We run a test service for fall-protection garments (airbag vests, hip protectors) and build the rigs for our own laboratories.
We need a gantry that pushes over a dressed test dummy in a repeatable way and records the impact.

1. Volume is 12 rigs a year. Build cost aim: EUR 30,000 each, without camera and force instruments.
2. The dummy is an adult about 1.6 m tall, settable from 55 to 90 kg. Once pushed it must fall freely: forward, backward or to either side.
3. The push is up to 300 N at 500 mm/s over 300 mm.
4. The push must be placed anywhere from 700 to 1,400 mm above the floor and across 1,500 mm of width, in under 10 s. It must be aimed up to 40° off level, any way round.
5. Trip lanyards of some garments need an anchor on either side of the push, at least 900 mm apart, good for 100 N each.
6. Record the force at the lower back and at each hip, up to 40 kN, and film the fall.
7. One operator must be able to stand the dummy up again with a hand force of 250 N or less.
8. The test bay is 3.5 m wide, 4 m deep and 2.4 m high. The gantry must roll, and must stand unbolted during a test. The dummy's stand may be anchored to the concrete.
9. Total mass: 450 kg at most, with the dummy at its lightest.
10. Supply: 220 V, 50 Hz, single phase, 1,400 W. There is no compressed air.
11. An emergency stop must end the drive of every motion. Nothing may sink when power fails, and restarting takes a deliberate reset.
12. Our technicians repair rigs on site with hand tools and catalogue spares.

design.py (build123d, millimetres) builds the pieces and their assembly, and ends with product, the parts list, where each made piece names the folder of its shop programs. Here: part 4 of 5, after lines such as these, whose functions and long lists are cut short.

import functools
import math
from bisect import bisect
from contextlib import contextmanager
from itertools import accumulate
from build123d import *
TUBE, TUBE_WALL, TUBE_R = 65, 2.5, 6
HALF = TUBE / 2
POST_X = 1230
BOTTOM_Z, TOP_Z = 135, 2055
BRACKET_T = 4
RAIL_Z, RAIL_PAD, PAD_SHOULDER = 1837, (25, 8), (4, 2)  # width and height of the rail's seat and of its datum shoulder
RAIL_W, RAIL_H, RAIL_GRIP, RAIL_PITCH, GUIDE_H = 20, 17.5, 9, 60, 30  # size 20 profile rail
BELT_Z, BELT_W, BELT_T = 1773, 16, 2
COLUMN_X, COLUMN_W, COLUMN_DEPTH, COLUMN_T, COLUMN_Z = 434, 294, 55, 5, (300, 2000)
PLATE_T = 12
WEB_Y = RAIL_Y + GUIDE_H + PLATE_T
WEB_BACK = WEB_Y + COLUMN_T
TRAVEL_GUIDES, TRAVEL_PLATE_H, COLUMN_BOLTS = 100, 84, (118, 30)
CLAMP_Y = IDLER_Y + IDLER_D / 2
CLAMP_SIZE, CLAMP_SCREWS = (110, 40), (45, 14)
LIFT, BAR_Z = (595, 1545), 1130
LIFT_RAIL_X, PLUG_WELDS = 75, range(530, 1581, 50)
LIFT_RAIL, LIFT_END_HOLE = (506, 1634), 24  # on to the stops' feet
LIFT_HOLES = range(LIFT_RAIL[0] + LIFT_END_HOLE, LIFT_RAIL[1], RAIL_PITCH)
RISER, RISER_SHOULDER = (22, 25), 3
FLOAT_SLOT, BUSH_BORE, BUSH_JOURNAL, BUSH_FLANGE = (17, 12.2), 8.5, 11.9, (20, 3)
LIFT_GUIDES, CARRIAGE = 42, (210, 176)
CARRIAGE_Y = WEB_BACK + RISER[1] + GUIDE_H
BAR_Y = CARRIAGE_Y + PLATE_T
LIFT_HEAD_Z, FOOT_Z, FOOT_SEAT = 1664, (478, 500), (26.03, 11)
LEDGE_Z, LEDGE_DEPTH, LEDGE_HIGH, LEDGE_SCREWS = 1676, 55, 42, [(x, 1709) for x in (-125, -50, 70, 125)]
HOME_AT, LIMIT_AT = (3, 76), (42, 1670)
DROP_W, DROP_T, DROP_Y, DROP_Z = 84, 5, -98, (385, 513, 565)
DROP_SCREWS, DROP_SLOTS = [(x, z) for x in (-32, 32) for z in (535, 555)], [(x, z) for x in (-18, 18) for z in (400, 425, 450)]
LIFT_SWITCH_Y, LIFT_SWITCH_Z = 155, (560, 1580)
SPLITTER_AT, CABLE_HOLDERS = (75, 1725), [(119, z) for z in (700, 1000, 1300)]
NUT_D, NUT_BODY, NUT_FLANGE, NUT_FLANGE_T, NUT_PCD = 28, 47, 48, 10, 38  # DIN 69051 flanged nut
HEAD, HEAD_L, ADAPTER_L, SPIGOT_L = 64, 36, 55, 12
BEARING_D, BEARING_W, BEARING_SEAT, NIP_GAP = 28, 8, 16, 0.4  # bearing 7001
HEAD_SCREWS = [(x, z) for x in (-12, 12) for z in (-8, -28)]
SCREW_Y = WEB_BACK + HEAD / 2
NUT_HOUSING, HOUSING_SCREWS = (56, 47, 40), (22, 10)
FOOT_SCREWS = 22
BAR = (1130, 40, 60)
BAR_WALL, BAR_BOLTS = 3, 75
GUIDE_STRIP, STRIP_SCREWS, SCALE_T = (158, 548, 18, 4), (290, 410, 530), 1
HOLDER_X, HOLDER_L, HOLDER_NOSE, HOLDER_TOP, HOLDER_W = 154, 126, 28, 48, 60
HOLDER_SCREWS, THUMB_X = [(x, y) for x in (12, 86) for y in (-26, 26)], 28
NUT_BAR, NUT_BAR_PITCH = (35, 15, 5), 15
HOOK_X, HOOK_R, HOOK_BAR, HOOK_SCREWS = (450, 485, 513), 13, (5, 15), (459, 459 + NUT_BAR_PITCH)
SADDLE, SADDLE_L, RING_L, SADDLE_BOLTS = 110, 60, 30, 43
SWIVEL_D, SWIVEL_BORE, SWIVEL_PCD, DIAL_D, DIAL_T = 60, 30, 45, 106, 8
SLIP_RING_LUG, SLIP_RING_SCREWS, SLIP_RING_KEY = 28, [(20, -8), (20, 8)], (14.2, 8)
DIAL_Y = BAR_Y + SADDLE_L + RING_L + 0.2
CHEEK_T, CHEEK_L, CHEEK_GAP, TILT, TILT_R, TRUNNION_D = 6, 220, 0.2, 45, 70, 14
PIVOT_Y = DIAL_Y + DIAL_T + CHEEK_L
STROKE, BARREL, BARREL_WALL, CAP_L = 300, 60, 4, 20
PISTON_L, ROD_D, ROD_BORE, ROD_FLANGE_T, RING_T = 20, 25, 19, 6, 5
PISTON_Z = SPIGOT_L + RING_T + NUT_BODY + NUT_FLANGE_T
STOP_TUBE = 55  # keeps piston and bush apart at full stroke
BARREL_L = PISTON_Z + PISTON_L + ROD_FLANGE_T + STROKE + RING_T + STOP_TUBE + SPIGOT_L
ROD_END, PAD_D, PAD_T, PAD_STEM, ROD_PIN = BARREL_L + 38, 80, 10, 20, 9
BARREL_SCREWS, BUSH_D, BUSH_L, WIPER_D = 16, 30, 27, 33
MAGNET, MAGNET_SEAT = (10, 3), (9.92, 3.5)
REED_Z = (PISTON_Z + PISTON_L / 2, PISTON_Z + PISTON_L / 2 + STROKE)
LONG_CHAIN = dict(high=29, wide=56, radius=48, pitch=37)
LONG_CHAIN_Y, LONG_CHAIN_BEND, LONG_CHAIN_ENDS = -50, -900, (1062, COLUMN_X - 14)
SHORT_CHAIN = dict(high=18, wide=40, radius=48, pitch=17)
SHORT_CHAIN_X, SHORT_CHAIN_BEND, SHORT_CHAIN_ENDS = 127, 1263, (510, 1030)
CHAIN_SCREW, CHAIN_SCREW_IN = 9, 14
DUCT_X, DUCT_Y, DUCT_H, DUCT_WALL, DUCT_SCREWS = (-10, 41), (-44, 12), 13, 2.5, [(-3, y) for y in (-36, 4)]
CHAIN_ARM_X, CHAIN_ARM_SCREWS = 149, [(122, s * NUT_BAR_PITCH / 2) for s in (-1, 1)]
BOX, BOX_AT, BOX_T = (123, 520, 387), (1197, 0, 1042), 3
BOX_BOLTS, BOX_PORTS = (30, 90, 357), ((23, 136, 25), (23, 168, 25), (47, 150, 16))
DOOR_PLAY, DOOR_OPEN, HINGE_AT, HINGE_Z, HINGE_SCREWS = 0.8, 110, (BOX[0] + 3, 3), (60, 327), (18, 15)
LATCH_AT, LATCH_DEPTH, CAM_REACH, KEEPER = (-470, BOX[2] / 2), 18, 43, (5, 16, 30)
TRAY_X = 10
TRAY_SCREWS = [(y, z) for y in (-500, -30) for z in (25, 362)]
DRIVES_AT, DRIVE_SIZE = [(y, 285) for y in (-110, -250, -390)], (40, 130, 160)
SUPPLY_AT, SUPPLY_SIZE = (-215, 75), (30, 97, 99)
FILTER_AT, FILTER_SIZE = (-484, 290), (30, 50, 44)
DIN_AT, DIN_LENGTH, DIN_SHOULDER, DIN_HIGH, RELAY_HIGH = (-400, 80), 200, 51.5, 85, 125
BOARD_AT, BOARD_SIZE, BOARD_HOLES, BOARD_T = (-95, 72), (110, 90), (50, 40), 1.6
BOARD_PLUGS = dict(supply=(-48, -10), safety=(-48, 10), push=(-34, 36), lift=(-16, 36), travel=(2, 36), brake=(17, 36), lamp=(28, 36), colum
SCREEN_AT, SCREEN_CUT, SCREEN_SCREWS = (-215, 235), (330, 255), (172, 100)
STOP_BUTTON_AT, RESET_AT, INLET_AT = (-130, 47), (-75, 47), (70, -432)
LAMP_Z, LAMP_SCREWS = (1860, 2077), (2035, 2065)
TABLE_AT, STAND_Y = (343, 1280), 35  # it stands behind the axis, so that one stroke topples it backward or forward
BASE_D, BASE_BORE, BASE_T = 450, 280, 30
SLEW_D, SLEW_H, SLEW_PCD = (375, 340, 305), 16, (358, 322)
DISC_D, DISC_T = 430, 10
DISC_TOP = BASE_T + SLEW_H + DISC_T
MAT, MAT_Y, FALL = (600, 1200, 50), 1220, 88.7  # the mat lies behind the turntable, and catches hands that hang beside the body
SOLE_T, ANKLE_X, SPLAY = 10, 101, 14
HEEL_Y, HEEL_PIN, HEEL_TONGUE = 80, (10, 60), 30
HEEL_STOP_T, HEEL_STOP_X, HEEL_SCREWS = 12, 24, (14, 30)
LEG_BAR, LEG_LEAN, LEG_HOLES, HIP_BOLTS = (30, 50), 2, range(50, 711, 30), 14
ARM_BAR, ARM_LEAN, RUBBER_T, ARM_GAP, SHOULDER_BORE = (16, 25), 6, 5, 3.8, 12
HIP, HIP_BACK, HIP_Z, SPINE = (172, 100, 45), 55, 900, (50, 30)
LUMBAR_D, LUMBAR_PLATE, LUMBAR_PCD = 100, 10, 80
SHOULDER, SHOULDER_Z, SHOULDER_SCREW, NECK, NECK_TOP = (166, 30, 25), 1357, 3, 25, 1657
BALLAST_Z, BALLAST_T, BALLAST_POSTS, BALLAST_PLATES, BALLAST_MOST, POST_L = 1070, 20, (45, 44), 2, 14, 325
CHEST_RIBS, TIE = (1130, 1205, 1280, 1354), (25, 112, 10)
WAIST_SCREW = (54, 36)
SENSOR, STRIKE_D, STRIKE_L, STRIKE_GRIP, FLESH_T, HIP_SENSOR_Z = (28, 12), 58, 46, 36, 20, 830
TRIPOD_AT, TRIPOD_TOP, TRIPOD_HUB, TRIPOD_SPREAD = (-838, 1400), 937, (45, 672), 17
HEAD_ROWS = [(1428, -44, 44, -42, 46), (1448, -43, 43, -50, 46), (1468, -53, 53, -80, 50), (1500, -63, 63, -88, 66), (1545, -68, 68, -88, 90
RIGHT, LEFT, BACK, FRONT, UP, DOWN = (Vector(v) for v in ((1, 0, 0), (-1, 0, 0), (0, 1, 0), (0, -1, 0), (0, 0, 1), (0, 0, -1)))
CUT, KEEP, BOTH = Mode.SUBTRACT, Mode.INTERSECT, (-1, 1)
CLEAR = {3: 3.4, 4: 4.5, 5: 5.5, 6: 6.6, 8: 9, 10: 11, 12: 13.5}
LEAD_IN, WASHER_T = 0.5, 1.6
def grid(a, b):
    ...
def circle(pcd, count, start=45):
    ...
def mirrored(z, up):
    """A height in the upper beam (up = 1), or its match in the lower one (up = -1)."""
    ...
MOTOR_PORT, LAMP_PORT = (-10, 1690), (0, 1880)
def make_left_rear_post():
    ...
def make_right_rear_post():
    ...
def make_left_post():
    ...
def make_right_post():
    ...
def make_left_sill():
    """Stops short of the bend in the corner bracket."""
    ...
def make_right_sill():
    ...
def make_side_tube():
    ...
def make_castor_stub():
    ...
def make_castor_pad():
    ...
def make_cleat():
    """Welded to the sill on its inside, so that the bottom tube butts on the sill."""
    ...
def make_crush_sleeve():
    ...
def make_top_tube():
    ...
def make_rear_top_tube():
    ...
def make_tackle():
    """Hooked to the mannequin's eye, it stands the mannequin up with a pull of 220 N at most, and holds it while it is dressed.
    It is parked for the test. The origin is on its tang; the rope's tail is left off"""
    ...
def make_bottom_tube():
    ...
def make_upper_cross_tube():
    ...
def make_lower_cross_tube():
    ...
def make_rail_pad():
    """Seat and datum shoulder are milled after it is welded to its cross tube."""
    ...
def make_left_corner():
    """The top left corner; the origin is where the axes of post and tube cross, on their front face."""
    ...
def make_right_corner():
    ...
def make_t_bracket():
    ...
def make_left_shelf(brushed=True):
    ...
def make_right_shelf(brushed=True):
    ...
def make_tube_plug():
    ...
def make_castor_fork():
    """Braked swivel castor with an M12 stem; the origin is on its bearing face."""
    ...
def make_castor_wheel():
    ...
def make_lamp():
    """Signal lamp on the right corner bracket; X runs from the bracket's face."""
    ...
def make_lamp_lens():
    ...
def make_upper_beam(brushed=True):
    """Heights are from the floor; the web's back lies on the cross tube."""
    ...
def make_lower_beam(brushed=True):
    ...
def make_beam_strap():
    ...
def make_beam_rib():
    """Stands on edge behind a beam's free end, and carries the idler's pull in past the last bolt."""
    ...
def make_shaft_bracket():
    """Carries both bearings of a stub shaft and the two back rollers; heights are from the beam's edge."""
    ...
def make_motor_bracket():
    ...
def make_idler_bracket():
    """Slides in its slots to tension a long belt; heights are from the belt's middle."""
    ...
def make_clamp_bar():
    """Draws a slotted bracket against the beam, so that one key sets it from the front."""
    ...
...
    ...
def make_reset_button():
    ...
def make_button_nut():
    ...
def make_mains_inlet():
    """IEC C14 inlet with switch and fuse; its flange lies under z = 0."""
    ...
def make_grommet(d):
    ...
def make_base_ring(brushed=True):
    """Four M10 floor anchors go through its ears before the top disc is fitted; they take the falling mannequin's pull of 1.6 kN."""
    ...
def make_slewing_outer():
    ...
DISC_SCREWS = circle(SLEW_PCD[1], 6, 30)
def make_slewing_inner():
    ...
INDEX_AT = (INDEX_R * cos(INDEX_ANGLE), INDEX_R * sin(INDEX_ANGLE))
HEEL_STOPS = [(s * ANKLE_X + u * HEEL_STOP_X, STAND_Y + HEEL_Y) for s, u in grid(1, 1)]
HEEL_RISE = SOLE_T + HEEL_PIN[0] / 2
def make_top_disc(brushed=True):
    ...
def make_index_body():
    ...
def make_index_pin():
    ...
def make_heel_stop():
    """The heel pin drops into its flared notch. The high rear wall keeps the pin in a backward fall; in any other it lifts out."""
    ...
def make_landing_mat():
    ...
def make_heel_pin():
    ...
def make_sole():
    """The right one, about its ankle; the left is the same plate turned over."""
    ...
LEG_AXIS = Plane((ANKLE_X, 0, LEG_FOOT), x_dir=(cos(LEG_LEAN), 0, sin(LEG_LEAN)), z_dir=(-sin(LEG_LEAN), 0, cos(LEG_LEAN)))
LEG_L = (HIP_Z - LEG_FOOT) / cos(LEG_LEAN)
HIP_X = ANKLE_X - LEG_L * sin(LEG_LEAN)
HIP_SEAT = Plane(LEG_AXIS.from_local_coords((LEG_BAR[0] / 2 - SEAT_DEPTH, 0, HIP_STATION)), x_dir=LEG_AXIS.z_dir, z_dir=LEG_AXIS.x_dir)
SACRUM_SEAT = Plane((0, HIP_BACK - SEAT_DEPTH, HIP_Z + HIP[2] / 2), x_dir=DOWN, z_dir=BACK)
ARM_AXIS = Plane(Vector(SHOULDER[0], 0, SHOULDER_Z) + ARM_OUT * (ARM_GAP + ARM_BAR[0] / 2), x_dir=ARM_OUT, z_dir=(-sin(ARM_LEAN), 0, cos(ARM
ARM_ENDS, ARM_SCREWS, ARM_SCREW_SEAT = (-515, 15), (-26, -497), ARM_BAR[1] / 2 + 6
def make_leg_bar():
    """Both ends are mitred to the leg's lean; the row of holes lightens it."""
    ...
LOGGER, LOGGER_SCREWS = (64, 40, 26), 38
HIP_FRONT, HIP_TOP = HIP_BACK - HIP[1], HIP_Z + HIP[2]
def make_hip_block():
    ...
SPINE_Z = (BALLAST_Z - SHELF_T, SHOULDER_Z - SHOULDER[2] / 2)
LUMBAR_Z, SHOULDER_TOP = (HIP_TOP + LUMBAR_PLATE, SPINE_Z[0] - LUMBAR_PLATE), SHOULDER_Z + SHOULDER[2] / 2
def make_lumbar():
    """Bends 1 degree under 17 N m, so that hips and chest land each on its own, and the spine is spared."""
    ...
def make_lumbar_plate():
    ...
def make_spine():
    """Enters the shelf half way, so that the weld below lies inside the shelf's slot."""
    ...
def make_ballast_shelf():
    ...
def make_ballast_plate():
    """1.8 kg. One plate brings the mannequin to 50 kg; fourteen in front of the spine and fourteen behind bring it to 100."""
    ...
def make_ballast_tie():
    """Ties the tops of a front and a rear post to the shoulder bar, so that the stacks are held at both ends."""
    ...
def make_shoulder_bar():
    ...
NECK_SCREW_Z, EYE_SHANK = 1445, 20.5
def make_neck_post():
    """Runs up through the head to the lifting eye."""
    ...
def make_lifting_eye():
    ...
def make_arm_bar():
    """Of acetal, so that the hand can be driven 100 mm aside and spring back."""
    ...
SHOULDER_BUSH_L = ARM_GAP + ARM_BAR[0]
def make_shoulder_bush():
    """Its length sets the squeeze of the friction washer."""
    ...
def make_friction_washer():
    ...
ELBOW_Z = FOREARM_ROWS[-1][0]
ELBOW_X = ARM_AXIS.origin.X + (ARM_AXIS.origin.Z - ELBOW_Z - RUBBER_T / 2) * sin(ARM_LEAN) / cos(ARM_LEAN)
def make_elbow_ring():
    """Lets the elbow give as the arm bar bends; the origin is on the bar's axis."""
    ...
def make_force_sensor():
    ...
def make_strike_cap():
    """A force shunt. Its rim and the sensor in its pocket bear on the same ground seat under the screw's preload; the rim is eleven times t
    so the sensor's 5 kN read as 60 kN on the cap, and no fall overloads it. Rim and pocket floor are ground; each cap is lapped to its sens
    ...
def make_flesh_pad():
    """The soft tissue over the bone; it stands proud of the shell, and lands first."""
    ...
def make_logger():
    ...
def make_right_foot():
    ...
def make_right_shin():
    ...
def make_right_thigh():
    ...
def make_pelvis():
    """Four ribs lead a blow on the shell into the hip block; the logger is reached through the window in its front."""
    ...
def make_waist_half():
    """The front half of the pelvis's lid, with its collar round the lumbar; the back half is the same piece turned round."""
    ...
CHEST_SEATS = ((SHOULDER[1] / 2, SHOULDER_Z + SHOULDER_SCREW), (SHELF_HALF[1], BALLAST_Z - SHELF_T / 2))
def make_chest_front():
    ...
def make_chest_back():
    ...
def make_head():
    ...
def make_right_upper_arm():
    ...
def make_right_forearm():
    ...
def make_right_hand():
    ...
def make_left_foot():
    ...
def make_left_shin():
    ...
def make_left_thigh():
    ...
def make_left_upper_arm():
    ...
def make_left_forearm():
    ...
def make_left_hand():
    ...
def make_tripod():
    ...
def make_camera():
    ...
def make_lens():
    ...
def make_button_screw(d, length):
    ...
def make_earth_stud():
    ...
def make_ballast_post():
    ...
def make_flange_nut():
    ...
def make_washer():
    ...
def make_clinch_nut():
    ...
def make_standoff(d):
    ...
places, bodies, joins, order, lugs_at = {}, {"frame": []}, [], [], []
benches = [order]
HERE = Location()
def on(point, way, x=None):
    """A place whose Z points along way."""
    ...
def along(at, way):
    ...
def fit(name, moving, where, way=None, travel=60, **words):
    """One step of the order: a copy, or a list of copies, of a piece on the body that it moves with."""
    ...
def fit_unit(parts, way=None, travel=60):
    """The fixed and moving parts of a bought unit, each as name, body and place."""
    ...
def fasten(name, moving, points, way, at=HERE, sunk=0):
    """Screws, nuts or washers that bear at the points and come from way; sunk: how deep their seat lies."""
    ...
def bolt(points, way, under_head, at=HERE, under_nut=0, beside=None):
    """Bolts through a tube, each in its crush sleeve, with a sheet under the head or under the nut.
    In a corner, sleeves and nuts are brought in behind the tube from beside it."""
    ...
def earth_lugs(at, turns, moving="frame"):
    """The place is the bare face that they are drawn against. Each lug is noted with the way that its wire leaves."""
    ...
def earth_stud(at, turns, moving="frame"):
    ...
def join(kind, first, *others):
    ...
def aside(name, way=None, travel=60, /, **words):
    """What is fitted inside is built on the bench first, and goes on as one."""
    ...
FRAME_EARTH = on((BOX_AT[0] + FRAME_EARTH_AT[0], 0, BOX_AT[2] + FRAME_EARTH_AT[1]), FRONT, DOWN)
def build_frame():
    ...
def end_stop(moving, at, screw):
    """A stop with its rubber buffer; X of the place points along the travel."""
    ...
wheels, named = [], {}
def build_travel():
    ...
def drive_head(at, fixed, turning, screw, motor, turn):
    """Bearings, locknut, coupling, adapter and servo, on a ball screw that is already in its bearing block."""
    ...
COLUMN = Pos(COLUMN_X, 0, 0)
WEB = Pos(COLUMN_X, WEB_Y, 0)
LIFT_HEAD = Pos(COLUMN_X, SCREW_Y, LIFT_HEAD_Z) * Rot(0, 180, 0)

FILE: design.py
def build_column():
    nut_z = LIFT_HEAD_Z - BAR_Z + NUT_HOUSING[2] / 2
    with aside("lift drive", BACK, 90):
        screw, nut = fit_unit([("Lift screw", "lift screw", LIFT_HEAD), ("Lift nut", "carriage", LIFT_HEAD * Pos(0, 0, nut_z))])
        fit("Nut housing", "carriage", Pos(COLUMN_X, SCREW_Y, BAR_Z), UP, nut_z + 80)
        fasten("Cap screw M5x20", "carriage", [(x, y, nut_z + NUT_FLANGE_T) for x, y in circle(NUT_PCD, 4)], UP, LIFT_HEAD)
        fit("Bearing block", "column", LIFT_HEAD, UP, 90)
        named["lift motor"] = drive_head(LIFT_HEAD, "column", "lift screw", screw, "Braked servo", 90)
        foot = Pos(COLUMN_X, SCREW_Y, LIFT_HEAD_Z - LIFT_SCREW_END - BEARING_W)
        _, inner = fit_unit([("Foot bearing outer", "column", foot), ("Foot bearing inner", "lift screw", foot)], DOWN, 25)
        join("press", screw, inner)
        fit("Foot block", "column", Pos(COLUMN_X, SCREW_Y, FOOT_Z[0]), DOWN, 30)
    lift_drive = benches[-1].pop()
    with aside("column", BACK, 120):
        column = fit("Column", "column", WEB)
        join("weld", column, *fit("Riser", "column", [Pos(COLUMN_X + s * LIFT_RAIL_X, WEB_BACK, 0) for s in BOTH], BACK))
        for d, (x, z) in ((25, COLUMN_PORT), *((CLEAR[8], port) for port in SENSOR_PORTS)):
            join("press", column, fit(f"Grommet {d}", "column", WEB * on((x, 0, z), FRONT), FRONT, 10))
        for s in BOTH:
            track = on((COLUMN_X + s * LIFT_RAIL_X, WEB_BACK + RISER[1], 0), BACK, UP)
            fit("Lift rail", "column", track, BACK)
            fasten("Cap screw M5x20", "column", [(z, 0, RAIL_GRIP) for z in LIFT_HOLES], UP, track)
            for v in BOTH:
                z = BAR_Z + v * LIFT_GUIDES
                fit("Guide block", "carriage", track * Pos(z, 0, 0), UP, LIFT_RAIL[1] - z + 45)
            named["lift buffers"] = [end_stop("column", track * Pos(z, 0, 0) * Rot(0, 0, 90 + v * 90), "Cap screw M5x20") for z, v in zip(LIFT_STOPS, BOTH)]
        join("glue", column, *fit("Cable holder", "column", [WEB * Pos(x, COLUMN_T, z) for x, z in CABLE_HOLDERS], BACK))
        benches[-1].append(lift_drive)
        fasten("Button screw M6x12", "column", [(x, 0, LIFT_HEAD_Z - z) for x, z in HEAD_SCREWS], FRONT, WEB)
        fasten("Button screw M6x16", "column", [(s * FOOT_SCREWS, 0, sum(FOOT_Z) / 2) for s in BOTH], FRONT, WEB)
        carriage = on((COLUMN_X, CARRIAGE_Y, BAR_Z), BACK, RIGHT)
        fit("Carriage", "carriage", carriage, BACK)
        fasten("Cap screw M5x12", "carriage", [(x, y, PLATE_T - 5.5) for x, y in LIFT_GUIDE_SCREWS], UP, carriage)
        fasten("Cap screw M5x16", "carriage", [(x, y, PLATE_T - 5.5) for x, y in grid(*HOUSING_SCREWS)], UP, carriage)
        fit("Ledge", "column", WEB, FRONT)
        fasten("Button screw M5x8", "column", [(x, -3, z) for x, z in LEDGE_SCREWS], FRONT, WEB)
        fit("Home sensor", "column", COLUMN * Pos(*HOME_AT, LEDGE_Z + 3), UP, 40)
        fit("Limit sensor", "column", WEB * Pos(LIMIT_AT[0], 0, LIMIT_AT[1]), DOWN, 50)
        fasten("Button screw M4x16", "column", [(x, -12, z) for x, z in LIMIT_SCREWS], FRONT, WEB)
        fit("Lift sensor", "column", [on((COLUMN_X + COLUMN_W / 2 - COLUMN_T, LIFT_SWITCH_Y, z), LEFT) for z in LIFT_SWITCH_Z], LEFT, 8)
        fit("Splitter", "column", on((COLUMN_X + SPLITTER_AT[0], WEB_BACK, SPLITTER_AT[1]), BACK, RIGHT) * Rot(0, 0, 180), BACK)
        fasten("Button screw M4x20", "column", [(x, COLUMN_T + 16, z) for x, z in SPLITTER_SCREWS], BACK, WEB)
    # The column hangs from the upper rail; the lower one only guides it, and is free to stray 2 up or down
    for up, under_head, y, t, screw in ((1, "Washer M8", COLUMN_T, WASHER_T, "M8x16"), (-1, "Float bush", 0, FLOAT_BUSH_L + BUSH_FLANGE[1], "M8x20")):
        points = [Vector(x, y, mirrored(RAIL_Z, up) + z) for x, z in grid(*COLUMN_BOLTS)]
        fasten(under_head, "column", points, BACK, WEB)
        fasten(f"Cap screw {screw}", "column", [p + BACK * t for p in points], BACK, WEB)
        grip = on((COLUMN_X, CLAMP_Y + BELT_T, mirrored(BELT_Z, up)), BACK, RIGHT)
        fit("Belt block", "column", grip, LEFT, 220)
        fit("Belt clamp", "column", grip, path=[[0, -4, 0], [0, 0, -up * 32]])
        fasten("Cap screw M5x40", "column", [(x, y, CLAMP_BLOCK_T + COLUMN_T) for x, y in grid(*CLAMP_SCREWS)], UP, grip)


SWIVEL = on((COLUMN_X, BAR_Y, BAR_Z), BACK, RIGHT)
PUSHER = on((COLUMN_X, PIVOT_Y - PIVOT_Z, BAR_Z), BACK, RIGHT)


def build_crossbar():
    bar = Pos(COLUMN_X, BAR_Y, BAR_Z)
    with aside("crossbar", path=[[46, 0, 0], [0, 200, 0]]):
        crossbar = fit("Crossbar", "carriage", bar)
        fit("Chain arm", "carriage", Pos(COLUMN_X, 0, BAR_Z), FRONT)
        fit("Nut bar", "carriage", bar * on((CHAIN_ARM_SCREWS[0][0], BAR_WALL, 0), BACK, UP), RIGHT, BAR[0] / 2)
        fasten("Button screw M5x12", "carriage", [(x, -3, z) for x, z in CHAIN_ARM_SCREWS], FRONT, bar)
        fit("Crossbar sleeve", "carriage", [bar * on((s * BAR_BOLTS, BAR_WALL, 0), BACK) for s in BOTH], BACK)
        for s in BOTH:
            turn, slider = 90 - s * 90, ("left holder", "right holder")[s > 0]
            fit("Guide strip", "carriage", bar * Pos(0, 0, STRIP_Z) * Rot(0, turn, 0), FRONT)
            fasten("Countersunk screw M3x8", "carriage", [(s * x, -GUIDE_STRIP[3], STRIP_Z) for x in STRIP_SCREWS], FRONT, bar)
            join("glue", crossbar, fit("Scale", "carriage", bar * Pos(0, 0, 5 - BAR[2] / 2) * Rot(0, turn, 0), FRONT))
            holder = bar * Pos(s * HOLDER_X, (BAR[1] - GUIDE_STRIP[3]) / 2, 0) * Rot(0, 0, turn)
            fit("Holder", slider, holder, UP, 80)
            fit("Holder plate", slider, holder * Pos(0, 0, -BAR[2] / 2), DOWN)
            fasten("Button screw M3x10", slider, [(x, y, -BAR[2] / 2 - 3) for x, y in HOLDER_SCREWS], DOWN, holder)
            fit("Thumb screw", slider, holder * Pos(THUMB_X, 0, BAR[2] / 2 + 25), UP, 30)
            hook = bar * Pos(0, BAR[1] / 2, BAR[2] / 2) * Rot(0, 0, turn)
            fit("Hook", "carriage", hook, UP)
            fit("Nut bar", "carriage", hook * Pos(sum(HOOK_SCREWS) / 2, 0, -BAR_WALL - NUT_BAR[2]), RIGHT * s, 130)
            fasten("Button screw M5x14", "carriage", [(x, 0, HOOK_BAR[0]) for x in HOOK_SCREWS], UP, hook)
    fasten("Button screw M8x50", "carriage", [(s * BAR_BOLTS, BAR[1], 0) for s in BOTH], BACK, bar)
    fit("Saddle", "carriage", SWIVEL, BACK)
    fasten("Cap screw M8x60", "carriage", [(*FREE_CORNER, SADDLE_L - 10)], UP, SWIVEL)
    face = SWIVEL * Pos(0, 0, SADDLE_L)
    fit_unit([("Slip ring stator", "carriage", face), ("Slip ring rotor", "yoke", face)], BACK, 30)
    fasten("Cap screw M3x16", "carriage", [(x, y, -3.5) for x, y in SLIP_RING_SCREWS], UP, face, SLIP_RING_END)
    with aside("swivel", BACK):
        fit("Swivel ring", "carriage", face)
        fit("Swivel spigot", "yoke", face, FRONT, 40)
    fasten("Cap screw M8x100", "carriage", [(x, y, RING_L) for x, y in grid(SADDLE_BOLTS, SADDLE_BOLTS) if (x, y) != FREE_CORNER], UP, face)
    fit("Swivel lever", "carriage", face * on((-EAR[0], -SADDLE_BOLTS, RING_L / 2), LEFT, FRONT), LEFT, 50)
    dial = on((COLUMN_X, DIAL_Y, BAR_Z), BACK, RIGHT)
    with aside("yoke", BACK):  # TIG fillet welds
        join("weld", fit("Dial", "yoke", dial), *fit("Cheek", "yoke", [Pos(COLUMN_X + x, PIVOT_Y, BAR_Z) for x in (HEAD / 2 + CHEEK_GAP, -HEAD / 2 - CHEEK_GAP - CHEEK_T)], BACK))
    fasten("Cap screw M6x20", "yoke", [(x, y, DIAL_T) for x, y in circle(SWIVEL_PCD, 4)], UP, dial, CHEEK_L + 30)
    join("glue", "Dial-1", fit("Tie mount", "yoke", dial * Pos(0, -TIE_Z, DIAL_T), BACK, CHEEK_L + 30))


def build_pusher():
    def at(z):
        return PUSHER * Pos(0, 0, z)

    rod_z = PISTON_Z + PISTON_L
    with aside("pusher", UP, 120):
        screw, nut = fit_unit([("Push screw", "push screw", PUSHER), ("Push nut", "rod", at(PISTON_Z - NUT_FLANGE_T))])
        piston = fit("Piston", "rod", at(PISTON_Z), BACK, BARREL_L)
        join("press", piston, fit("Magnet", "rod", PUSHER * on((0, MAGNET_SEAT[1] - PISTON / 2, PISTON_Z + PISTON_L / 2), FRONT), UP, 10))
        fit("Tip bush", "push screw", at(PUSH_SCREW_END), BACK, 25)
        join("snap", screw, fit("Tip clip", "push screw", at(TIP_CLIP_Z), LEFT, 20))
        with aside("rod", BACK, BARREL_L):  # TIG
            rod = join("weld", fit("Rod flange", "rod", at(rod_z)), fit("Push rod", "rod", at(rod_z), BACK, 20))
        fasten("Cap screw M5x35", "rod", [(x, y, PISTON_Z - NUT_FLANGE_T) for x, y in circle(NUT_PCD, 4)], DOWN, PUSHER)
        with aside("bearing block", FRONT, 90):
            join("glue", fit("Bearing block", "barrel", PUSHER), fit("Rear cushion", "barrel", at(SPIGOT_L), BACK))
        named["push motor"] = drive_head(PUSHER, "barrel", "push screw", screw, "Push servo", -90)
        fit("Barrel", "barrel", PUSHER, BACK, ROD_END + 10)
        with aside("front cap", BACK, 80 + STOP_TUBE):
            cap = fit("Front cap", "barrel", at(BARREL_L))
            join("press", cap, fit("Rod bush", "barrel", at(BARREL_L - SPIGOT_L), BACK, 40), fit("Wiper", "barrel", at(BARREL_L - SPIGOT_L + BUSH_L), BACK, 20))
            join("glue", cap, fit("Front cushion", "barrel", at(BARREL_L - SPIGOT_L - STOP_TUBE - RING_T), FRONT))
        for s in BOTH:
            fasten("Button screw M5x12", "barrel", [(u * BARREL_SCREWS, s * BARREL / 2, z) for u in BOTH for z in (SPIGOT_L / 2, BARREL_L - SPIGOT_L / 2)], BACK * s, PUSHER)
        pad = fit("Pad", "rod", at(ROD_END), BACK, 30)
        join("press", pad, fit("Rod pin", "rod", PUSHER * on((-12, 0, ROD_END - ROD_PIN), RIGHT), RIGHT, 30))
        join("glue", pad, fit("Pad face", "rod", at(ROD_END + PAD_T), BACK))
        clamp = PUSHER * on((HEAD_SCREWS[0][0], -HEAD / 2, HEAD_SCREWS[0][1]), FRONT, RIGHT)
        fit("Cable clamp", "barrel", clamp, UP)
        fasten("Button screw M6x10", "barrel", [(0, 0, 1.6)], UP, clamp)
        fit("Reed switch", "barrel", [PUSHER * on((0, -BARREL / 2, z), FRONT, RIGHT) for z in REED_Z], UP)
        fasten("Button screw M3x10", "barrel", [(s * 9, -BARREL / 2 - 6.5, z) for s in BOTH for z in REED_Z], FRONT, PUSHER)
    for s in BOTH:
        fit("Trunnion", "barrel", PUSHER * on((s * HEAD / 2, 0, PIVOT_Z), RIGHT * s), RIGHT * s, 20)
        fasten("Cap screw M6x20", "barrel", [(s * (HEAD / 2 + TRUNNION_L + 3), 0, PIVOT_Z)], RIGHT * s, PUSHER)
    for s in (1, -1):
        fit("Tilt lever", "barrel", PUSHER * on((s * (HEAD / 2 + CHEEK_GAP + CHEEK_T), 0, PIVOT_Z - TILT_R), RIGHT * s, UP), RIGHT * s, 30)


LONG_CHAIN_Z = BOTTOM_Z + HALF + LONG_CHAIN["high"] / 2 + LONG_CHAIN["radius"]
SHORT_CHAIN_Y = WEB_Y - SHORT_CHAIN["high"] / 2 - SHORT_CHAIN["radius"]


def build_chains():
    with aside("drop bracket", FRONT, 250):
        fit("Drop bracket", "column", WEB)
        fit("Cable duct", "column", Pos(COLUMN_X, 0, DUCT_TOP), DOWN)
        fasten("Button screw M4x12", "column", [(x, y, DUCT_TOP - DUCT_SEAT) for x, y in DUCT_SCREWS], DOWN, COLUMN, DUCT_H - DUCT_SEAT)
    fasten("Button screw M5x10", "column", [(x, -DROP_T, z) for x, z in DROP_SCREWS], FRONT, WEB)
    floors = [LONG_CHAIN_Z + s * LONG_CHAIN["radius"] - LONG_CHAIN["high"] / 2 for s in BOTH]
    with aside("drop plate", LEFT, 1750):  # in at the shelf's open end
        plate = fit("Drop plate", "column", Pos(COLUMN_X, DROP_PLATE_FRONT, 0))
        join("weld", plate, fit("Chain angle", "column", Pos(LONG_CHAIN_ENDS[1], DROP_PLATE_BACK, floors[1]) * Rot(0, 180, 0), BACK))
        lug = join("weld", plate, fit("Slide lug", "column", Pos(COLUMN_X, DROP_PLATE_BACK, DROP_PLATE_Z[0]), BACK))
        join("weld", lug, fit("Chain slide", "column", COLUMN, BACK))
    fasten("Button screw M5x10", "column", [(x, DROP_Y, z) for x, z in DROP_SLOTS if z != DROP_SLOTS[1][1]], FRONT, COLUMN)
    fit("Long chain", "frame", Pos(LONG_CHAIN_BEND, LONG_CHAIN_Y, LONG_CHAIN_Z), LEFT, 2100)
    across = [LONG_CHAIN_Y + s * chain_screws(LONG_CHAIN) for s in BOTH]
    for moving, length, x, z in zip(("frame", "column"), (10, 8), LONG_CHAIN_ENDS, floors):
        fasten(f"Button screw M4x{length}", moving, [(x - CHAIN_SCREW, y, z + 3) for y in across], UP)
    fasten("Nut M4", "frame", [(LONG_CHAIN_ENDS[0] - CHAIN_SCREW, y, floors[0] - 2) for y in across], DOWN)
    fit("Short chain", "column", on((COLUMN_X + SHORT_CHAIN_X, SHORT_CHAIN_Y, SHORT_CHAIN_BEND), FRONT, DOWN), path=[[0, -3, 0], [-60, 0, 0]])
    for moving, length, y, z in zip(("column", "carriage"), (8, 10), (WEB_Y, CHAIN_TAB_Y), SHORT_CHAIN_ENDS):
        fasten(f"Button screw M4x{length}", moving, [(x, y - 3, z + CHAIN_SCREW) for x, _ in CHAIN_FOOT_SCREWS], FRONT, COLUMN)
    fit("Nut M4", "carriage", [COLUMN * on((x, CHAIN_TAB_Y + 3, SHORT_CHAIN_ENDS[1] + CHAIN_SCREW), BACK) for x, _ in CHAIN_FOOT_SCREWS], path=[[0, 8, 0], [-100, 0, 0]])


CABINET = Pos(BOX_AT)
DIN_UNITS = {"Safety relay": -468, "Breaker": -432, "Contactor": -390, "Terminal block": -340}
BOARD_X = TRAY_X + 6


def build_controls():
    with aside("control box", FRONT):
        shell = fit("Control box", "frame", CABINET)
        join("weld", shell, fit("Latch keeper", "frame", CABINET * Pos(BOX[0] - LATCH_DEPTH, BOX_T - BOX[1], LATCH_AT[1]), BACK, 20))
        join("press", shell, *fit("Standoff M4", "frame", [CABINET * on((0, y, z), RIGHT) for y, z in TRAY_SCREWS], LEFT, 15))
        earth_stud(CABINET * Pos(*EARTH_AT, BOX_T), (0, 90, 180, 135))
    bolt([(POST_X - BOX_AT[0], -BOX_T, z) for z in BOX_BOLTS], FRONT, BOX_T, CABINET)
    earth_lugs(FRAME_EARTH * Pos(0, 0, EARTH_FLANGE[1]), (0,))
    for x, z, d in BOX_PORTS:
        join("press", shell, fit(f"Grommet {d}", "frame", CABINET * on((x, -BOX_T, z), FRONT), FRONT, 10))
    join("press", "Right post-1", fit("Grommet 16", "frame", on((POST_X + MOTOR_PORT[0], TUBE, MOTOR_PORT[1]), BACK), BACK, 10))
    with aside("tray", RIGHT, 130):
        tray = fit("Tray", "frame", CABINET)
        join("press", tray, *fit("Standoff M3", "frame", [CABINET * on((TRAY_X - 2, y, z), RIGHT) for y, z in BOARD_SCREWS], LEFT, 15))
        join("press", tray, *fit("Clinch nut", "frame", [CABINET * on((TRAY_X - 2, y, z), LEFT) for y, z in UNIT_SCREWS + DIN_SCREWS], LEFT, 15))
        fit("Servo drive", "frame", [CABINET * Pos(TRAY_X, *at) for at in DRIVES_AT], RIGHT)
        fit("Power supply", "frame", CABINET * Pos(TRAY_X, *SUPPLY_AT), RIGHT)
        fit("Mains filter", "frame", CABINET * Pos(TRAY_X, *FILTER_AT), RIGHT)
        fasten("Button screw M4x6", "frame", [(TRAY_X + 2, y, z) for y, z in UNIT_SCREWS], RIGHT, CABINET)
        din = fit("DIN rail", "frame", CABINET * Pos(TRAY_X, *DIN_AT), RIGHT)
        fasten("Button screw M4x6", "frame", [(TRAY_X + 1, y, z) for y, z in DIN_SCREWS], RIGHT, CABINET)
        for name, y in DIN_UNITS.items():
            join("snap", din, fit(name, "frame", CABINET * Pos(TRAY_X, y, DIN_AT[1]), RIGHT))
        fit("IO board", "frame", CABINET * on((BOARD_X, *BOARD_AT), RIGHT, BACK), RIGHT)
        fasten("Button screw M3x6", "frame", [(BOARD_X + BOARD_T, y, z) for y, z in BOARD_SCREWS], RIGHT, CABINET)
    fasten("Button screw M4x6", "frame", [(TRAY_X, y, z) for y, z in TRAY_SCREWS], RIGHT, CABINET)
    fit("Mains inlet", "frame", CABINET * Pos(*INLET_AT, 0), DOWN, 35)
    fasten("Button screw M3x6", "frame", [(x, y, -3) for x, y in INLET_SCREWS], DOWN, CABINET)
    with aside("door", path=[[0, 14, 0], [60, 0, 0]]):
        fit("Door", "door", CABINET)
        screen, latch = CABINET * Pos(BOX[0], *SCREEN_AT), CABINET * on((BOX[0], *LATCH_AT), RIGHT, FRONT)
        earth_stud(CABINET * on((BOX[0] - BOX_T, *DOOR_EARTH_AT), LEFT, BACK), (0,), "door")
        join("glue", *fit_unit([(name, "door", screen) for name in ("Screen tape", "Panel computer", "Screen glass")], RIGHT))
        fasten("Countersunk screw M3x6", "door", [(3, y, z) for y, z in grid(*SCREEN_SCREWS)], RIGHT, screen)
        for name, at in (("Stop button", STOP_BUTTON_AT), ("Reset button", RESET_AT)):
            fit(name, "door", CABINET * on((BOX[0], *at), RIGHT), RIGHT)
        fit_unit([("Latch body", "door", latch), ("Latch spindle", "latch", latch)], RIGHT)
        fit("Button nut", "door", [CABINET * on((BOX[0] - BOX_T, *at), LEFT) for at in (STOP_BUTTON_AT, RESET_AT, LATCH_AT)], LEFT)
        fit("Latch cam", "latch", latch, LEFT)
        fasten("Button screw M5x8", "latch", [(0, 0, -LATCH_DEPTH - CAM_T)], DOWN, latch)
    for z in HINGE_Z:
        hinge = CABINET * Pos(*HINGE_AT, z)
        fit_unit([("Hinge base", "frame", hinge), ("Hinge leaf", "door", hinge)], (RIGHT + BACK).normalized(), 30)
        fasten("Button screw M4x6", "frame", [(-HINGE_SCREWS[0], HINGE_LEAF[0][1], s * HINGE_SCREWS[1]) for s in BOTH], BACK, hinge)
        fasten("Button screw M4x6", "door", [(HINGE_LEAF[0][1], -HINGE_SCREWS[0], s * HINGE_SCREWS[1]) for s in BOTH], RIGHT, hinge)
    lamp = Pos(POST_X + HALF + BRACKET_T, HALF, 0)
    fit_unit([("Lamp", "frame", lamp), ("Lamp lens", "frame", lamp)], RIGHT)
    fasten("Button screw M3x12", "frame", [(8.5, 0, z) for z in LAMP_SCREWS], RIGHT, lamp)


TABLE = Pos(*TABLE_AT, 0)
STAND = TABLE * Pos(0, STAND_Y, 0)


def build_turntable():
    fit("Base ring", "frame", TABLE, BACK, 600)
    fit_unit([("Slewing outer", "frame", TABLE * Pos(0, 0, BASE_T)), ("Slewing inner", "turntable", TABLE * Pos(0, 0, BASE_T + 1))], UP)
    fasten("Cap screw M6x20", "frame", [(x, y, BASE_T + SLEW_H - 7.5) for x, y in circle(SLEW_PCD[0], 6, 0)], UP, TABLE, SLEW_H)
    with aside("top disc", UP):
        fit("Top disc", "turntable", TABLE * Pos(0, 0, DISC_TOP - DISC_T))
        fit("Heel stop", "turntable", [TABLE * Pos(x, y, DISC_TOP) for x, y in HEEL_STOPS], UP)
        fasten("Countersunk screw M6x20", "turntable", [(x, y + d, DISC_TOP - DISC_T) for x, y in HEEL_STOPS for d in HEEL_SCREWS], DOWN, TABLE)
    fasten("Countersunk screw M6x20", "turntable", [(x, y, DISC_TOP) for x, y in DISC_SCREWS], UP, TABLE)
    plunger = TABLE * Pos(*INDEX_AT, DISC_TOP)
    fit_unit([("Index body", "turntable", plunger), ("Index pin", "index pin", plunger)], UP, 40)
    fit("Landing mat", "frame", TABLE * Pos(0, MAT_Y, 0), UP)


def sensor_station(at):
    """Z of the place points out of the seat, and X along the sensor's lead."""
    out = along(at, UP)
    fit("Force sensor", "mannequin", at, out, 90)
    cap = fit("Strike cap", "mannequin", at, out, 90)
    fasten("Cap screw M8x50", "mannequin", [(0, 0, STRIKE_GRIP)], UP, at, STRIKE_L - STRIKE_GRIP + FLESH_T)
    join("glue", cap, fit("Flesh pad", "mannequin", at * Pos(0, 0, STRIKE_L), out))


def build_arm(s, hand):
    limb, turn = f"{hand.lower()} arm", STAND * Rot(0, 0, 90 - s * 90)
    arm = turn * ARM_AXIS.location
    pivot = arm * on((-ARM_BAR[0] / 2 - ARM_GAP, 0, 0), RIGHT)
    out = along(pivot, UP)
    fit("Friction washer", "mannequin", pivot, out)
    with aside(limb, out):
        fit("Arm bar", limb, arm)
        fit(f"{hand} upper arm", limb, STAND, along(arm, UP), 280)
        fit("Elbow ring", limb, turn * Pos(ELBOW_X, 0, ELBOW_Z), along(arm, DOWN), 290)
        fit(f"{hand} forearm", limb, STAND, along(arm, DOWN), 290)
        fit(f"{hand} hand", limb, STAND, along(arm, DOWN), 60)
        fasten("Button screw M5x20", limb, [(0, s * ARM_SCREW_SEAT, z) for z in ARM_SCREWS], BACK * s, arm, 30)
    fit("Shoulder bush", "mannequin", pivot, out)
    fasten("Cap screw M8x35", "mannequin", [(0, 0, SHOULDER_BUSH_L + BUSH_FLANGE[1])], UP, pivot, 25)


def build_mannequin():
    man, over_neck = "mannequin", NECK_TOP - SPINE_Z[0] + 10
    for s, hand in ((1, "Right"), (-1, "Left")):
        leg = STAND * Rot(0, 0, 90 - s * 90) * LEG_AXIS.location
        with aside(f"{hand.lower()} leg", UP):  # MIG fillet welds
            sole = fit("Sole", man, STAND * Pos(s * ANKLE_X, 0, DISC_TOP + SOLE_T / 2) * Rot(0, 90 - s * 90, 0))
            join("weld", sole, fit("Heel pin", man, STAND * on((s * ANKLE_X, HEEL_Y, DISC_TOP + HEEL_RISE), RIGHT), UP), fit("Leg bar", man, leg, UP))
            for shell in ("foot", "shin", "thigh"):
                fit(f"{hand} {shell}", man, STAND, along(leg, UP), LEG_L + 10)
    fit("Pelvis", man, STAND, UP, 130)
    with aside("hips", UP, 90):
        fit("Hip block", man, STAND * Pos(0, 0, HIP_Z))
        plates = [STAND * Pos(0, 0, z) for z in (HIP_TOP, LUMBAR_Z[1])]
        join("glue", *fit_unit([("Lumbar", man, STAND), *(("Lumbar plate", man, at) for at in plates)], UP))
        fasten("Cap screw M8x45", man, [(x, y, HIP_Z + 8.5) for x, y in circle(LUMBAR_PCD, 4)], DOWN, STAND, 8.5)
    fasten("Cap screw M10x55", man, [(x, y, HIP_TOP - 10.5) for x, y in grid(HIP_X, HIP_BOLTS)], UP, STAND, 10.5)
    for at in (SACRUM_SEAT.location, HIP_SEAT.location, Rot(0, 0, 180) * HIP_SEAT.location):
        sensor_station(STAND * at)
    logger = STAND * on((0, HIP_FRONT, SACRUM_SEAT.origin.Z), FRONT, RIGHT)
    fit("Logger", man, logger, FRONT)
    fasten("Button screw M4x10", man, [(s * LOGGER_SCREWS, 0, 3) for s in BOTH], UP, logger, 45)
    for s in (1, -1):
        turn = STAND * Rot(0, 0, 90 - s * 90)
        fit("Waist half", man, turn, path=[[0, 0, 11], [0, -s * 150, 0]])
        fasten("Button screw M5x20", man, [(u * WAIST_SCREW[0], -WAIST_SCREW[1], HIP_TOP + 11) for u in BOTH], UP, turn)
    with aside("torso", UP):  # MIG fillet welds
        spine = join("weld", fit("Ballast shelf", man, STAND * Pos(0, 0, BALLAST_Z)), fit("Spine", man, STAND, UP))
        shoulders = join("weld", spine, fit("Shoulder bar", man, STAND * Pos(0, 0, SHOULDER_Z), UP))
        join("weld", shoulders, fit("Neck post", man, STAND, UP))
    fasten("Countersunk screw M8x20", man, [(x, y, BALLAST_Z) for x, y in circle(LUMBAR_PCD, 4)], UP, STAND)
    fit("Ballast post", man, [STAND * Pos(x, y, SPINE_Z[0] + POST_L) for x, y in grid(*BALLAST_POSTS)], UP, over_neck)
    for k in range(BALLAST_PLATES):
        fit("Ballast plate", man, [STAND * Pos(0, 0, BALLAST_Z + k * BALLAST_T) * Rot(0, 0, turn) for turn in (0, 180)], UP, over_neck)
    fit("Nut M10", man, [STAND * Pos(x, y, BALLAST_Z + BALLAST_PLATES * BALLAST_T) for x, y in grid(*BALLAST_POSTS)], UP, POST_L)
    fit("Ballast tie", man, [STAND * Pos(s * BALLAST_POSTS[0], 0, SHOULDER_TOP) for s in BOTH], UP, 30)
    fasten("Cap screw M8x25", man, [(s * BALLAST_POSTS[0], 0, SHOULDER_TOP + TIE[2]) for s in BOTH], UP, STAND)
    for name, way in (("Chest front", -1), ("Chest back", 1)):
        fit(name, man, STAND, BACK * way, 130)
        fasten("Button screw M5x16", man, [(0, way * (y + 6), z) for y, z in CHEST_SEATS], BACK * way, STAND, 110)
    fit("Head", man, STAND, path=[[0, 0, NECK_TOP - HEAD_ROWS[0][0] + 10], [-200, 0, 0], [0, 400, 0]])
    fasten("Button screw M5x20", man, [(0, NECK / 2 + 7, NECK_SCREW_Z)], BACK, STAND, 40)
    fit("Lifting eye", man, STAND * Pos(0, 0, NECK_TOP), UP, 30)
    for s, hand in ((1, "Right"), (-1, "Left")):
        build_arm(s, hand)


def build_camera():
    stand = Pos(*TRIPOD_AT, 0)
    fit("Tripod", "frame", stand, BACK, 600)
    fit("Camera", "frame", stand * Pos(0, 0, TRIPOD_TOP), UP, 20)
    fit("Lens", "frame", stand * on((19, 0, TRIPOD_TOP + 43), RIGHT), RIGHT, 20)


def lead(d, *way, finish="black rubber", at=HERE):
    """A cable through corners (x, y, z) or (x, y, z, radius), bent to three diameters unless they say more; a body's name holds for the corners after it."""
    corners, moving = [], "frame"
    for item in way:
        if isinstance(item, str):
            moving = item
        else:
            x, y, z, *radius = item
            corners.append((moving, (at * Pos(x, y, z)).position, max([3 * d, *radius])))
    ways = [(b[1] - a[1]).normalized() for a, b in zip(corners, corners[1:])]
    through = []
    for (moving, corner, radius), a, b in zip(corners, [ways[0], *ways], [*ways, ways[-1]]):
        reach = radius * (b - a).length / (b + a).length
        for point, heading in ((corner - a * reach, a), (corner + b * reach, b)):
            if not through or (point - through[-1][1]).length > 0.5:
                through.append((moving, point, heading))
    return {"d": d, "finish": finish, "through": [[moving, [round(v, 2) for v in point], [round(v, 4) for v in heading]] for moving, point, heading in through]}


def cabinet(x, y, z):
    return tuple(Vector(BOX_AT) + (x, y, z))


def board_plug(name):
    y, z = BOARD_PLUGS[name]
    return cabinet(BOARD_X + BOARD_T, BOARD_AT[0] + y, BOARD_AT[1] + z)


def unit_plug(at, size, plug):
    return cabinet(TRAY_X + size[0] + 5, at[0] + plug[0], at[1] + plug[1])


def din_terminal(name, y, up):
    return cabinet(TRAY_X + DIN_SHOULDER, DIN_UNITS[name] + y, DIN_AT[1] + up * ((RELAY_HIGH if name == "Safety relay" else DIN_HIGH) / 2 - 9))


def over(terminal, layer):
    """Where a wire from a terminal on the tray meets its layer."""
    return BOX_AT[0] + layer, *tuple(terminal)[1:]


def door_loop(y, door, box):
    """From the door to the box: up beside the hinges and down again, in a loop that opens with the door. door and box: x and z of each foot."""
    return cabinet(door[0], y, door[1]), cabinet(door[0], y, HINGE_Z[1] - 30), "frame", cabinet(box[0], y, HINGE_Z[1] - 30), cabinet(box[0], y, box[1])


def motor_socket(drive, z):
    """From the socket under a drive down to the height of its way out of the box."""
    x, y = TRAY_X + DRIVE_SOCKET[0], DRIVES_AT[drive][0] + DRIVE_SOCKET[1]
    return cabinet(x, y, DRIVES_AT[drive][1] - DRIVE_SIZE[2] / 2 - 6), cabinet(x, y, z)

def to_column(port, lane, sill_z, chain_y, rise_x):
    """Out of the box, down the right post, out of the sill, through the long chain, and through the duct over the lower beam."""
    x, _, z = cabinet(port[0], 0, port[1])
    r, (fixed, moving) = LONG_CHAIN["radius"], LONG_CHAIN_ENDS
    low, high, bend, top = LONG_CHAIN_Z - r, LONG_CHAIN_Z + r, LONG_CHAIN_BEND - r, DUCT_TOP - 6
    return ((x, lane, z), (x, lane, sill_z), (x, chain_y, sill_z), (fixed + 78, chain_y, sill_z), (fixed + 18, chain_y, low), (bend, chain_y, low, r), (bend, chain_y, high, r),
            "column", (moving - 20, chain_y, high), (COLUMN_X + rise_x, chain_y, high), (COLUMN_X + rise_x, DUCT_Y[0] - 26, top), (COLUMN_X + rise_x, DUCT_Y[1] + 12, top))


def to_carriage(x):
    """Through the short chain."""
    x, r = COLUMN_X + SHORT_CHAIN_X + x, SHORT_CHAIN["radius"]
    y, top = SHORT_CHAIN_Y - 1, SHORT_CHAIN_BEND + r
    return (x, y + r, top, r), (x, y - r, top, r), "carriage", (x, y - r, SHORT_CHAIN_ENDS[1] + 10)


def copies(name, piece):
    return [place * piece for place in places[name]]


if __name__ == "__main__":
    for build in (build_frame, build_travel, build_column, build_crossbar, build_pusher, build_chains, build_controls, build_turntable, build_mannequin, build_camera):
        build()
    assembly = Compound(children=[
        *copies("Left sill", make_left_sill()),  # Left sill
        *copies("Left post", make_left_post()),  # Left post
        *copies("Left rear post", make_left_rear_post()),  # Left rear post
        *copies("Side tube", make_side_tube()),  # Side tube
        *copies("Castor stub", make_castor_stub()),  # Castor stub
        *copies("Castor pad", make_castor_pad()),  # Castor pad
        *copies("Cleat", make_cleat()),  # Cleat
        *copies("Bottom tube", make_bottom_tube()),  # Bottom tube
        *copies("Right sill", make_right_sill()),  # Right sill
        *copies("Right post", make_right_post()),  # Right post
        *copies("Right rear post", make_right_rear_post()),  # Right rear post
        *copies("Earth stud", make_earth_stud()),  # Earth stud
        *copies("Grommet 28", make_grommet(28)),  # Grommet 28
        *copies("Grommet 12", make_grommet(12)),  # Grommet 12
        *copies("Top tube", make_top_tube()),  # Top tube
        *copies("Rear top tube", make_rear_top_tube()),  # Rear top tube
        *copies("Left corner", make_left_corner()),  # Left corner
        *copies("Crush sleeve", make_crush_sleeve()),  # Crush sleeve
        *copies("Flange nut", make_flange_nut()),  # Flange nut
        *copies("Right corner", make_right_corner()),  # Right corner
        *copies("Tackle", make_tackle()),  # Tackle
        *copies("Left shelf", make_left_shelf()),  # Left shelf
        *copies("Right shelf", make_right_shelf()),  # Right shelf
        *copies("Tube plug", make_tube_plug()),  # Tube plug
        *copies("Castor fork", make_castor_fork()),  # Castor fork
        *copies("Castor wheel", make_castor_wheel()),  # Castor wheel
        *copies("Lower beam", make_lower_beam()),  # Lower beam
        *copies("Beam strap", make_beam_strap()),  # Beam strap
        *copies("Beam rib", make_beam_rib()),  # Beam rib
        *copies("Shaft bracket", make_shaft_bracket()),  # Shaft bracket
        *copies("Back roller sleeve", make_idler_sleeve()),  # Back roller sleeve
        *copies("Back roller", make_back_roller()),  # Back roller
        *copies("Flange housing", make_flange_housing()),  # Flange housing
        *copies("Flange insert", make_flange_insert()),  # Flange insert
        *copies("Drive pulley", make_drive_pulley()),  # Drive pulley
        *copies("Stub shaft", make_stub_shaft()),  # Stub shaft
        *copies("Idler bracket", make_idler_bracket()),  # Idler bracket
        *copies("Clamp bar", make_clamp_bar()),  # Clamp bar
        *copies("End idler sleeve", make_idler_sleeve()),  # End idler sleeve
        *copies("End idler", make_end_idler()),  # End idler
        *copies("Nip guard", make_nip_guard()),  # Nip guard
        *copies("Long belt", make_long_belt()),  # Long belt
        *copies("Lower guard", make_lower_guard()),  # Lower guard
        *copies("Lower cross tube", make_lower_cross_tube()),  # Lower cross tube
        *copies("Rail pad", make_rail_pad()),  # Rail pad
        *copies("Washer M8", make_washer()),  # Washer M8
        *copies("T bracket", make_t_bracket()),  # T bracket
        *copies("Line coupling", make_line_coupling()),  # Line coupling
        *copies("Line shaft", make_line_shaft()),  # Line shaft
        *copies("Upper beam", make_upper_beam()),  # Upper beam
        *copies("Reduction pulley", make_reduction_pulley()),  # Reduction pulley
        *copies("Motor bracket", make_motor_bracket()),  # Motor bracket
        *copies("Servo", make_servo()),  # Servo
        *copies("Servo shaft", make_servo_shaft()),  # Servo shaft
        *copies("Motor pulley", make_motor_pulley()),  # Motor pulley
        *copies("Short belt", make_short_belt()),  # Short belt
        *copies("Flag", make_flag()),  # Flag
        *copies("Upper guard", make_upper_guard()),  # Upper guard
        *copies("Upper cross tube", make_upper_cross_tube()),  # Upper cross tube
        *copies("Travel rail", make_travel_rail()),  # Travel rail
        *copies("Guide block", make_guide_block()),  # Guide block
        *copies("Travel plate", make_travel_plate()),  # Travel plate
        *copies("Stop", make_stop()),  # Stop
        *copies("Buffer", make_buffer()),  # Buffer
        *copies("Lift screw", make_lift_screw()),  # Lift screw
        *copies("Lift nut", make_ball_nut()),  # Lift nut
        *copies("Nut housing", make_nut_housing()),  # Nut housing
        *copies("Bearing block", make_bearing_block()),  # Bearing block
        *copies("Thrust bearing outer", make_thrust_bearing_outer()),  # Thrust bearing outer
        *copies("Thrust bearing inner", make_thrust_bearing_inner()),  # Thrust bearing inner
        *copies("Locknut", make_locknut()),  # Locknut
        *copies("Motor adapter", make_motor_adapter()),  # Motor adapter
        *copies("Servo coupling", make_servo_coupling()),  # Servo coupling
        *copies("Braked servo", make_braked_servo()),  # Braked servo
        *copies("Braked servo shaft", make_servo_shaft()),  # Braked servo shaft
        *copies("Foot bearing outer", make_foot_bearing_outer()),  # Foot bearing outer
        *copies("Foot bearing inner", make_foot_bearing_inner()),  # Foot bearing inner
        *copies("Foot block", make_foot_block()),  # Foot block
        *copies("Column", make_column()),  # Column
        *copies("Grommet 25", make_grommet(25)),  # Grommet 25
        *copies("Grommet 9", make_grommet(9)),  # Grommet 9
        *copies("Riser", make_riser()),  # Riser
        *copies("Lift rail", make_lift_rail()),  # Lift rail
        *copies("Cable holder", make_cable_holder()),  # Cable holder
        *copies("Carriage", make_carriage()),  # Carriage
        *copies("Ledge", make_ledge()),  # Ledge
        *copies("Home sensor", make_home_sensor()),  # Home sensor
        *copies("Limit sensor", make_limit_sensor()),  # Limit sensor
        *copies("Lift sensor", make_lift_sensor()),  # Lift sensor
        *copies("Splitter", make_splitter()),  # Splitter
        *copies("Float bush", make_float_bush()),  # Float bush
        *copies("Belt block", make_belt_block()),  # Belt block
        *copies("Belt clamp", make_belt_clamp()),  # Belt clamp
        *copies("Crossbar", make_crossbar()),  # Crossbar
        *copies("Chain arm", make_chain_arm()),  # Chain arm
        *copies("Nut bar", make_nut_bar()),  # Nut bar
        *copies("Crossbar sleeve", make_crossbar_sleeve()),  # Crossbar sleeve
        *copies("Guide strip", make_guide_strip()),  # Guide strip
        *copies("Scale", make_scale()),  # Scale
        *copies("Holder", make_holder()),  # Holder
        *copies("Holder plate", make_holder_plate()),  # Holder plate
        *copies("Thumb screw", make_thumb_screw()),  # Thumb screw
        *copies("Hook", make_hook()),  # Hook
        *copies("Saddle", make_saddle()),  # Saddle
        *copies("Slip ring stator", make_slip_ring_stator()),  # Slip ring stator
        *copies("Slip ring rotor", make_slip_ring_rotor()),  # Slip ring rotor
        *copies("Swivel ring", make_swivel_ring()),  # Swivel ring
        *copies("Swivel spigot", make_swivel_spigot()),  # Swivel spigot
        *copies("Swivel lever", make_swivel_lever()),  # Swivel lever
        *copies("Dial", make_dial()),  # Dial
        *copies("Cheek", make_cheek()),  # Cheek
        *copies("Tie mount", make_tie_mount()),  # Tie mount
        *copies("Push screw", make_push_screw()),  # Push screw
        *copies("Push nut", make_ball_nut()),  # Push nut
        *copies("Piston", make_piston()),  # Piston
        *copies("Magnet", make_magnet()),  # Magnet
        *copies("Tip bush", make_tip_bush()),  # Tip bush
        *copies("Tip clip", make_tip_clip()),  # Tip clip
        *copies("Rod flange", make_rod_flange()),  # Rod flange
        *copies("Push rod", make_push_rod()),  # Push rod
        *copies("Rear cushion", make_rear_cushion()),  # Rear cushion
        *copies("Push servo", make_push_servo()),  # Push servo
        *copies("Push servo shaft", make_servo_shaft()),  # Push servo shaft
        *copies("Barrel", make_barrel()),  # Barrel
        *copies("Front cap", make_front_cap()),  # Front cap
        *copies("Rod bush", make_rod_bush()),  # Rod bush
        *copies("Wiper", make_wiper()),  # Wiper
        *copies("Front cushion", make_front_cushion()),  # Front cushion
        *copies("Pad", make_pad()),  # Pad
        *copies("Rod pin", make_rod_pin()),  # Rod pin
        *copies("Pad face", make_pad_face()),  # Pad face
        *copies("Cable clamp", make_cable_clamp()),  # Cable clamp
        *copies("Reed switch", make_reed_switch()),  # Reed switch
        *copies("Trunnion", make_trunnion()),  # Trunnion
        *copies("Tilt lever", make_tilt_lever()),  # Tilt lever
        *copies("Drop bracket", make_drop_bracket()),  # Drop bracket
        *copies("Cable duct", make_cable_duct()),  # Cable duct
        *copies("Drop plate", make_drop_plate()),  # Drop plate
        *copies("Chain angle", make_chain_angle()),  # Chain angle
        *copies("Slide lug", make_slide_lug()),  # Slide lug
        *copies("Chain slide", make_chain_slide()),  # Chain slide
        *copies("Long chain", make_long_chain()),  # Long chain
        *copies("Short chain", make_short_chain()),  # Short chain
        *copies("Control box", make_control_box()),  # Control box
        *copies("Latch keeper", make_latch_keeper()),  # Latch keeper
        *copies("Standoff M4", make_standoff(4)),  # Standoff M4
        *copies("Lock washer", make_lock_washer()),  # Lock washer
        *copies("Earth lug", make_earth_lug()),  # Earth lug
        *copies("Grommet 16", make_grommet(16)),  # Grommet 16
        *copies("Tray", make_tray()),  # Tray
        *copies("Standoff M3", make_standoff(3)),  # Standoff M3
        *copies("Clinch nut", make_clinch_nut()),  # Clinch nut
        *copies("Servo drive", make_servo_drive()),  # Servo drive
        *copies("Power supply", make_power_supply()),  # Power supply
        *copies("Mains filter", make_mains_filter()),  # Mains filter
        *copies("DIN rail", make_din_rail()),  # DIN rail
        *copies("Breaker", make_breaker()),  # Breaker
        *copies("Contactor", make_contactor()),  # Contactor
        *copies("Safety relay", make_safety_relay()),  # Safety relay
        *copies("Terminal block", make_terminal_block()),  # Terminal block
        *copies("IO board", make_io_board()),  # IO board
        *copies("Mains inlet", make_mains_inlet()),  # Mains inlet
        *copies("Door", make_door()),  # Door
        *copies("Screen tape", make_screen_tape()),  # Screen tape
        *copies("Panel computer", make_panel_computer()),  # Panel computer
        *copies("Screen glass", make_screen_glass()),  # Screen glass
        *copies("Stop button", make_stop_button()),  # Stop button
        *copies("Button nut", make_button_nut()),  # Button nut
        *copies("Reset button", make_reset_button()),  # Reset button
        *copies("Latch body", make_latch_body()),  # Latch body
        *copies("Latch spindle", make_latch_spindle()),  # Latch spindle
        *copies("Latch cam", make_latch_cam()),  # Latch cam
        *copies("Hinge base", make_hinge_base()),  # Hinge base
        *copies("Hinge leaf", make_hinge_leaf()),  # Hinge leaf
        *copies("Lamp", make_lamp()),  # Lamp
        *copies("Lamp lens", make_lamp_lens()),  # Lamp lens
        *copies("Base ring", make_base_ring()),  # Base ring
        *copies("Slewing outer", make_slewing_outer()),  # Slewing outer
        *copies("Slewing inner", make_slewing_inner()),  # Slewing inner
        *copies("Top disc", make_top_disc()),  # Top disc
        *copies("Index body", make_index_body()),  # Index body
        *copies("Index pin", make_index_pin()),  # Index pin
        *copies("Heel stop", make_heel_stop()),  # Heel stop
        *copies("Landing mat", make_landing_mat()),  # Landing mat
        *copies("Sole", make_sole()),  # Sole
        *copies("Heel pin", make_heel_pin()),  # Heel pin
        *copies("Leg bar", make_leg_bar()),  # Leg bar
        *copies("Right foot", make_right_foot()),  # Right foot
        *copies("Right shin", make_right_shin()),  # Right shin
        *copies("Right thigh", make_right_thigh()),  # Right thigh
        *copies("Left foot", make_left_foot()),  # Left foot
        *copies("Left shin", make_left_shin()),  # Left shin
        *copies("Left thigh", make_left_thigh()),  # Left thigh
        *copies("Pelvis", make_pelvis()),  # Pelvis
        *copies("Hip block", make_hip_block()),  # Hip block
        *copies("Lumbar", make_lumbar()),  # Lumbar
        *copies("Lumbar plate", make_lumbar_plate()),  # Lumbar plate
        *copies("Spine", make_spine()),  # Spine
        *copies("Ballast shelf", make_ballast_shelf()),  # Ballast shelf
        *copies("Shoulder bar", make_shoulder_bar()),  # Shoulder bar
        *copies("Neck post", make_neck_post()),  # Neck post
        *copies("Logger", make_logger()),  # Logger
        *copies("Force sensor", make_force_sensor()),  # Force sensor
        *copies("Strike cap", make_strike_cap()),  # Strike cap
        *copies("Flesh pad", make_flesh_pad()),  # Flesh pad
        *copies("Waist half", make_waist_half()),  # Waist half
        *copies("Ballast post", make_ballast_post()),  # Ballast post
        *copies("Ballast plate", make_ballast_plate()),  # Ballast plate
        *copies("Ballast tie", make_ballast_tie()),  # Ballast tie
        *copies("Chest front", make_chest_front()),  # Chest front
        *copies("Chest back", make_chest_back()),  # Chest back
        *copies("Head", make_head()),  # Head
        *copies("Lifting eye", make_lifting_eye()),  # Lifting eye
        *copies("Friction washer", make_friction_washer()),  # Friction washer
        *copies("Shoulder bush", make_shoulder_bush()),  # Shoulder bush
        *copies("Elbow ring", make_elbow_ring()),  # Elbow ring
        *copies("Arm bar", make_arm_bar()),  # Arm bar
        *copies("Right upper arm", make_right_upper_arm()),  # Right upper arm
        *copies("Right forearm", make_right_forearm()),  # Right forearm
        *copies("Right hand", make_right_hand()),  # Right hand
        *copies("Left upper arm", make_left_upper_arm()),  # Left upper arm
        *copies("Left forearm", make_left_forearm()),  # Left forearm
        *copies("Left hand", make_left_hand()),  # Left hand
        *copies("Tripod", make_tripod()),  # Tripod
        *copies("Camera", make_camera()),  # Camera
        *copies("Lens", make_lens()),  # Lens
        *copies("Button screw M3x6", make_button_screw(3, 6)),  # Button screw M3x6
        *copies("Button screw M3x10", make_button_screw(3, 10)),  # Button screw M3x10
        *copies("Button screw M3x12", make_button_screw(3, 12)),  # Button screw M3x12
        *copies("Button screw M4x6", make_button_screw(4, 6)),  # Button screw M4x6
        *copies("Button screw M4x8", make_button_screw(4, 8)),  # Button screw M4x8
        *copies("Button screw M4x10", make_button_screw(4, 10)),  # Button screw M4x10
        *copies("Button screw M4x12", make_button_screw(4, 12)),  # Button screw M4x12
        *copies("Button screw M4x16", make_button_screw(4, 16)),  # Button screw M4x16
        *copies("Button screw M4x20", make_button_screw(4, 20)),  # Button screw M4x20
        *copies("Button screw M5x8", make_button_screw(5, 8)),  # Button screw M5x8
        *copies("Button screw M5x10", make_button_screw(5, 10)),  # Button screw M5x10
        *copies("Button screw M5x12", make_button_screw(5, 12)),  # Button screw M5x12
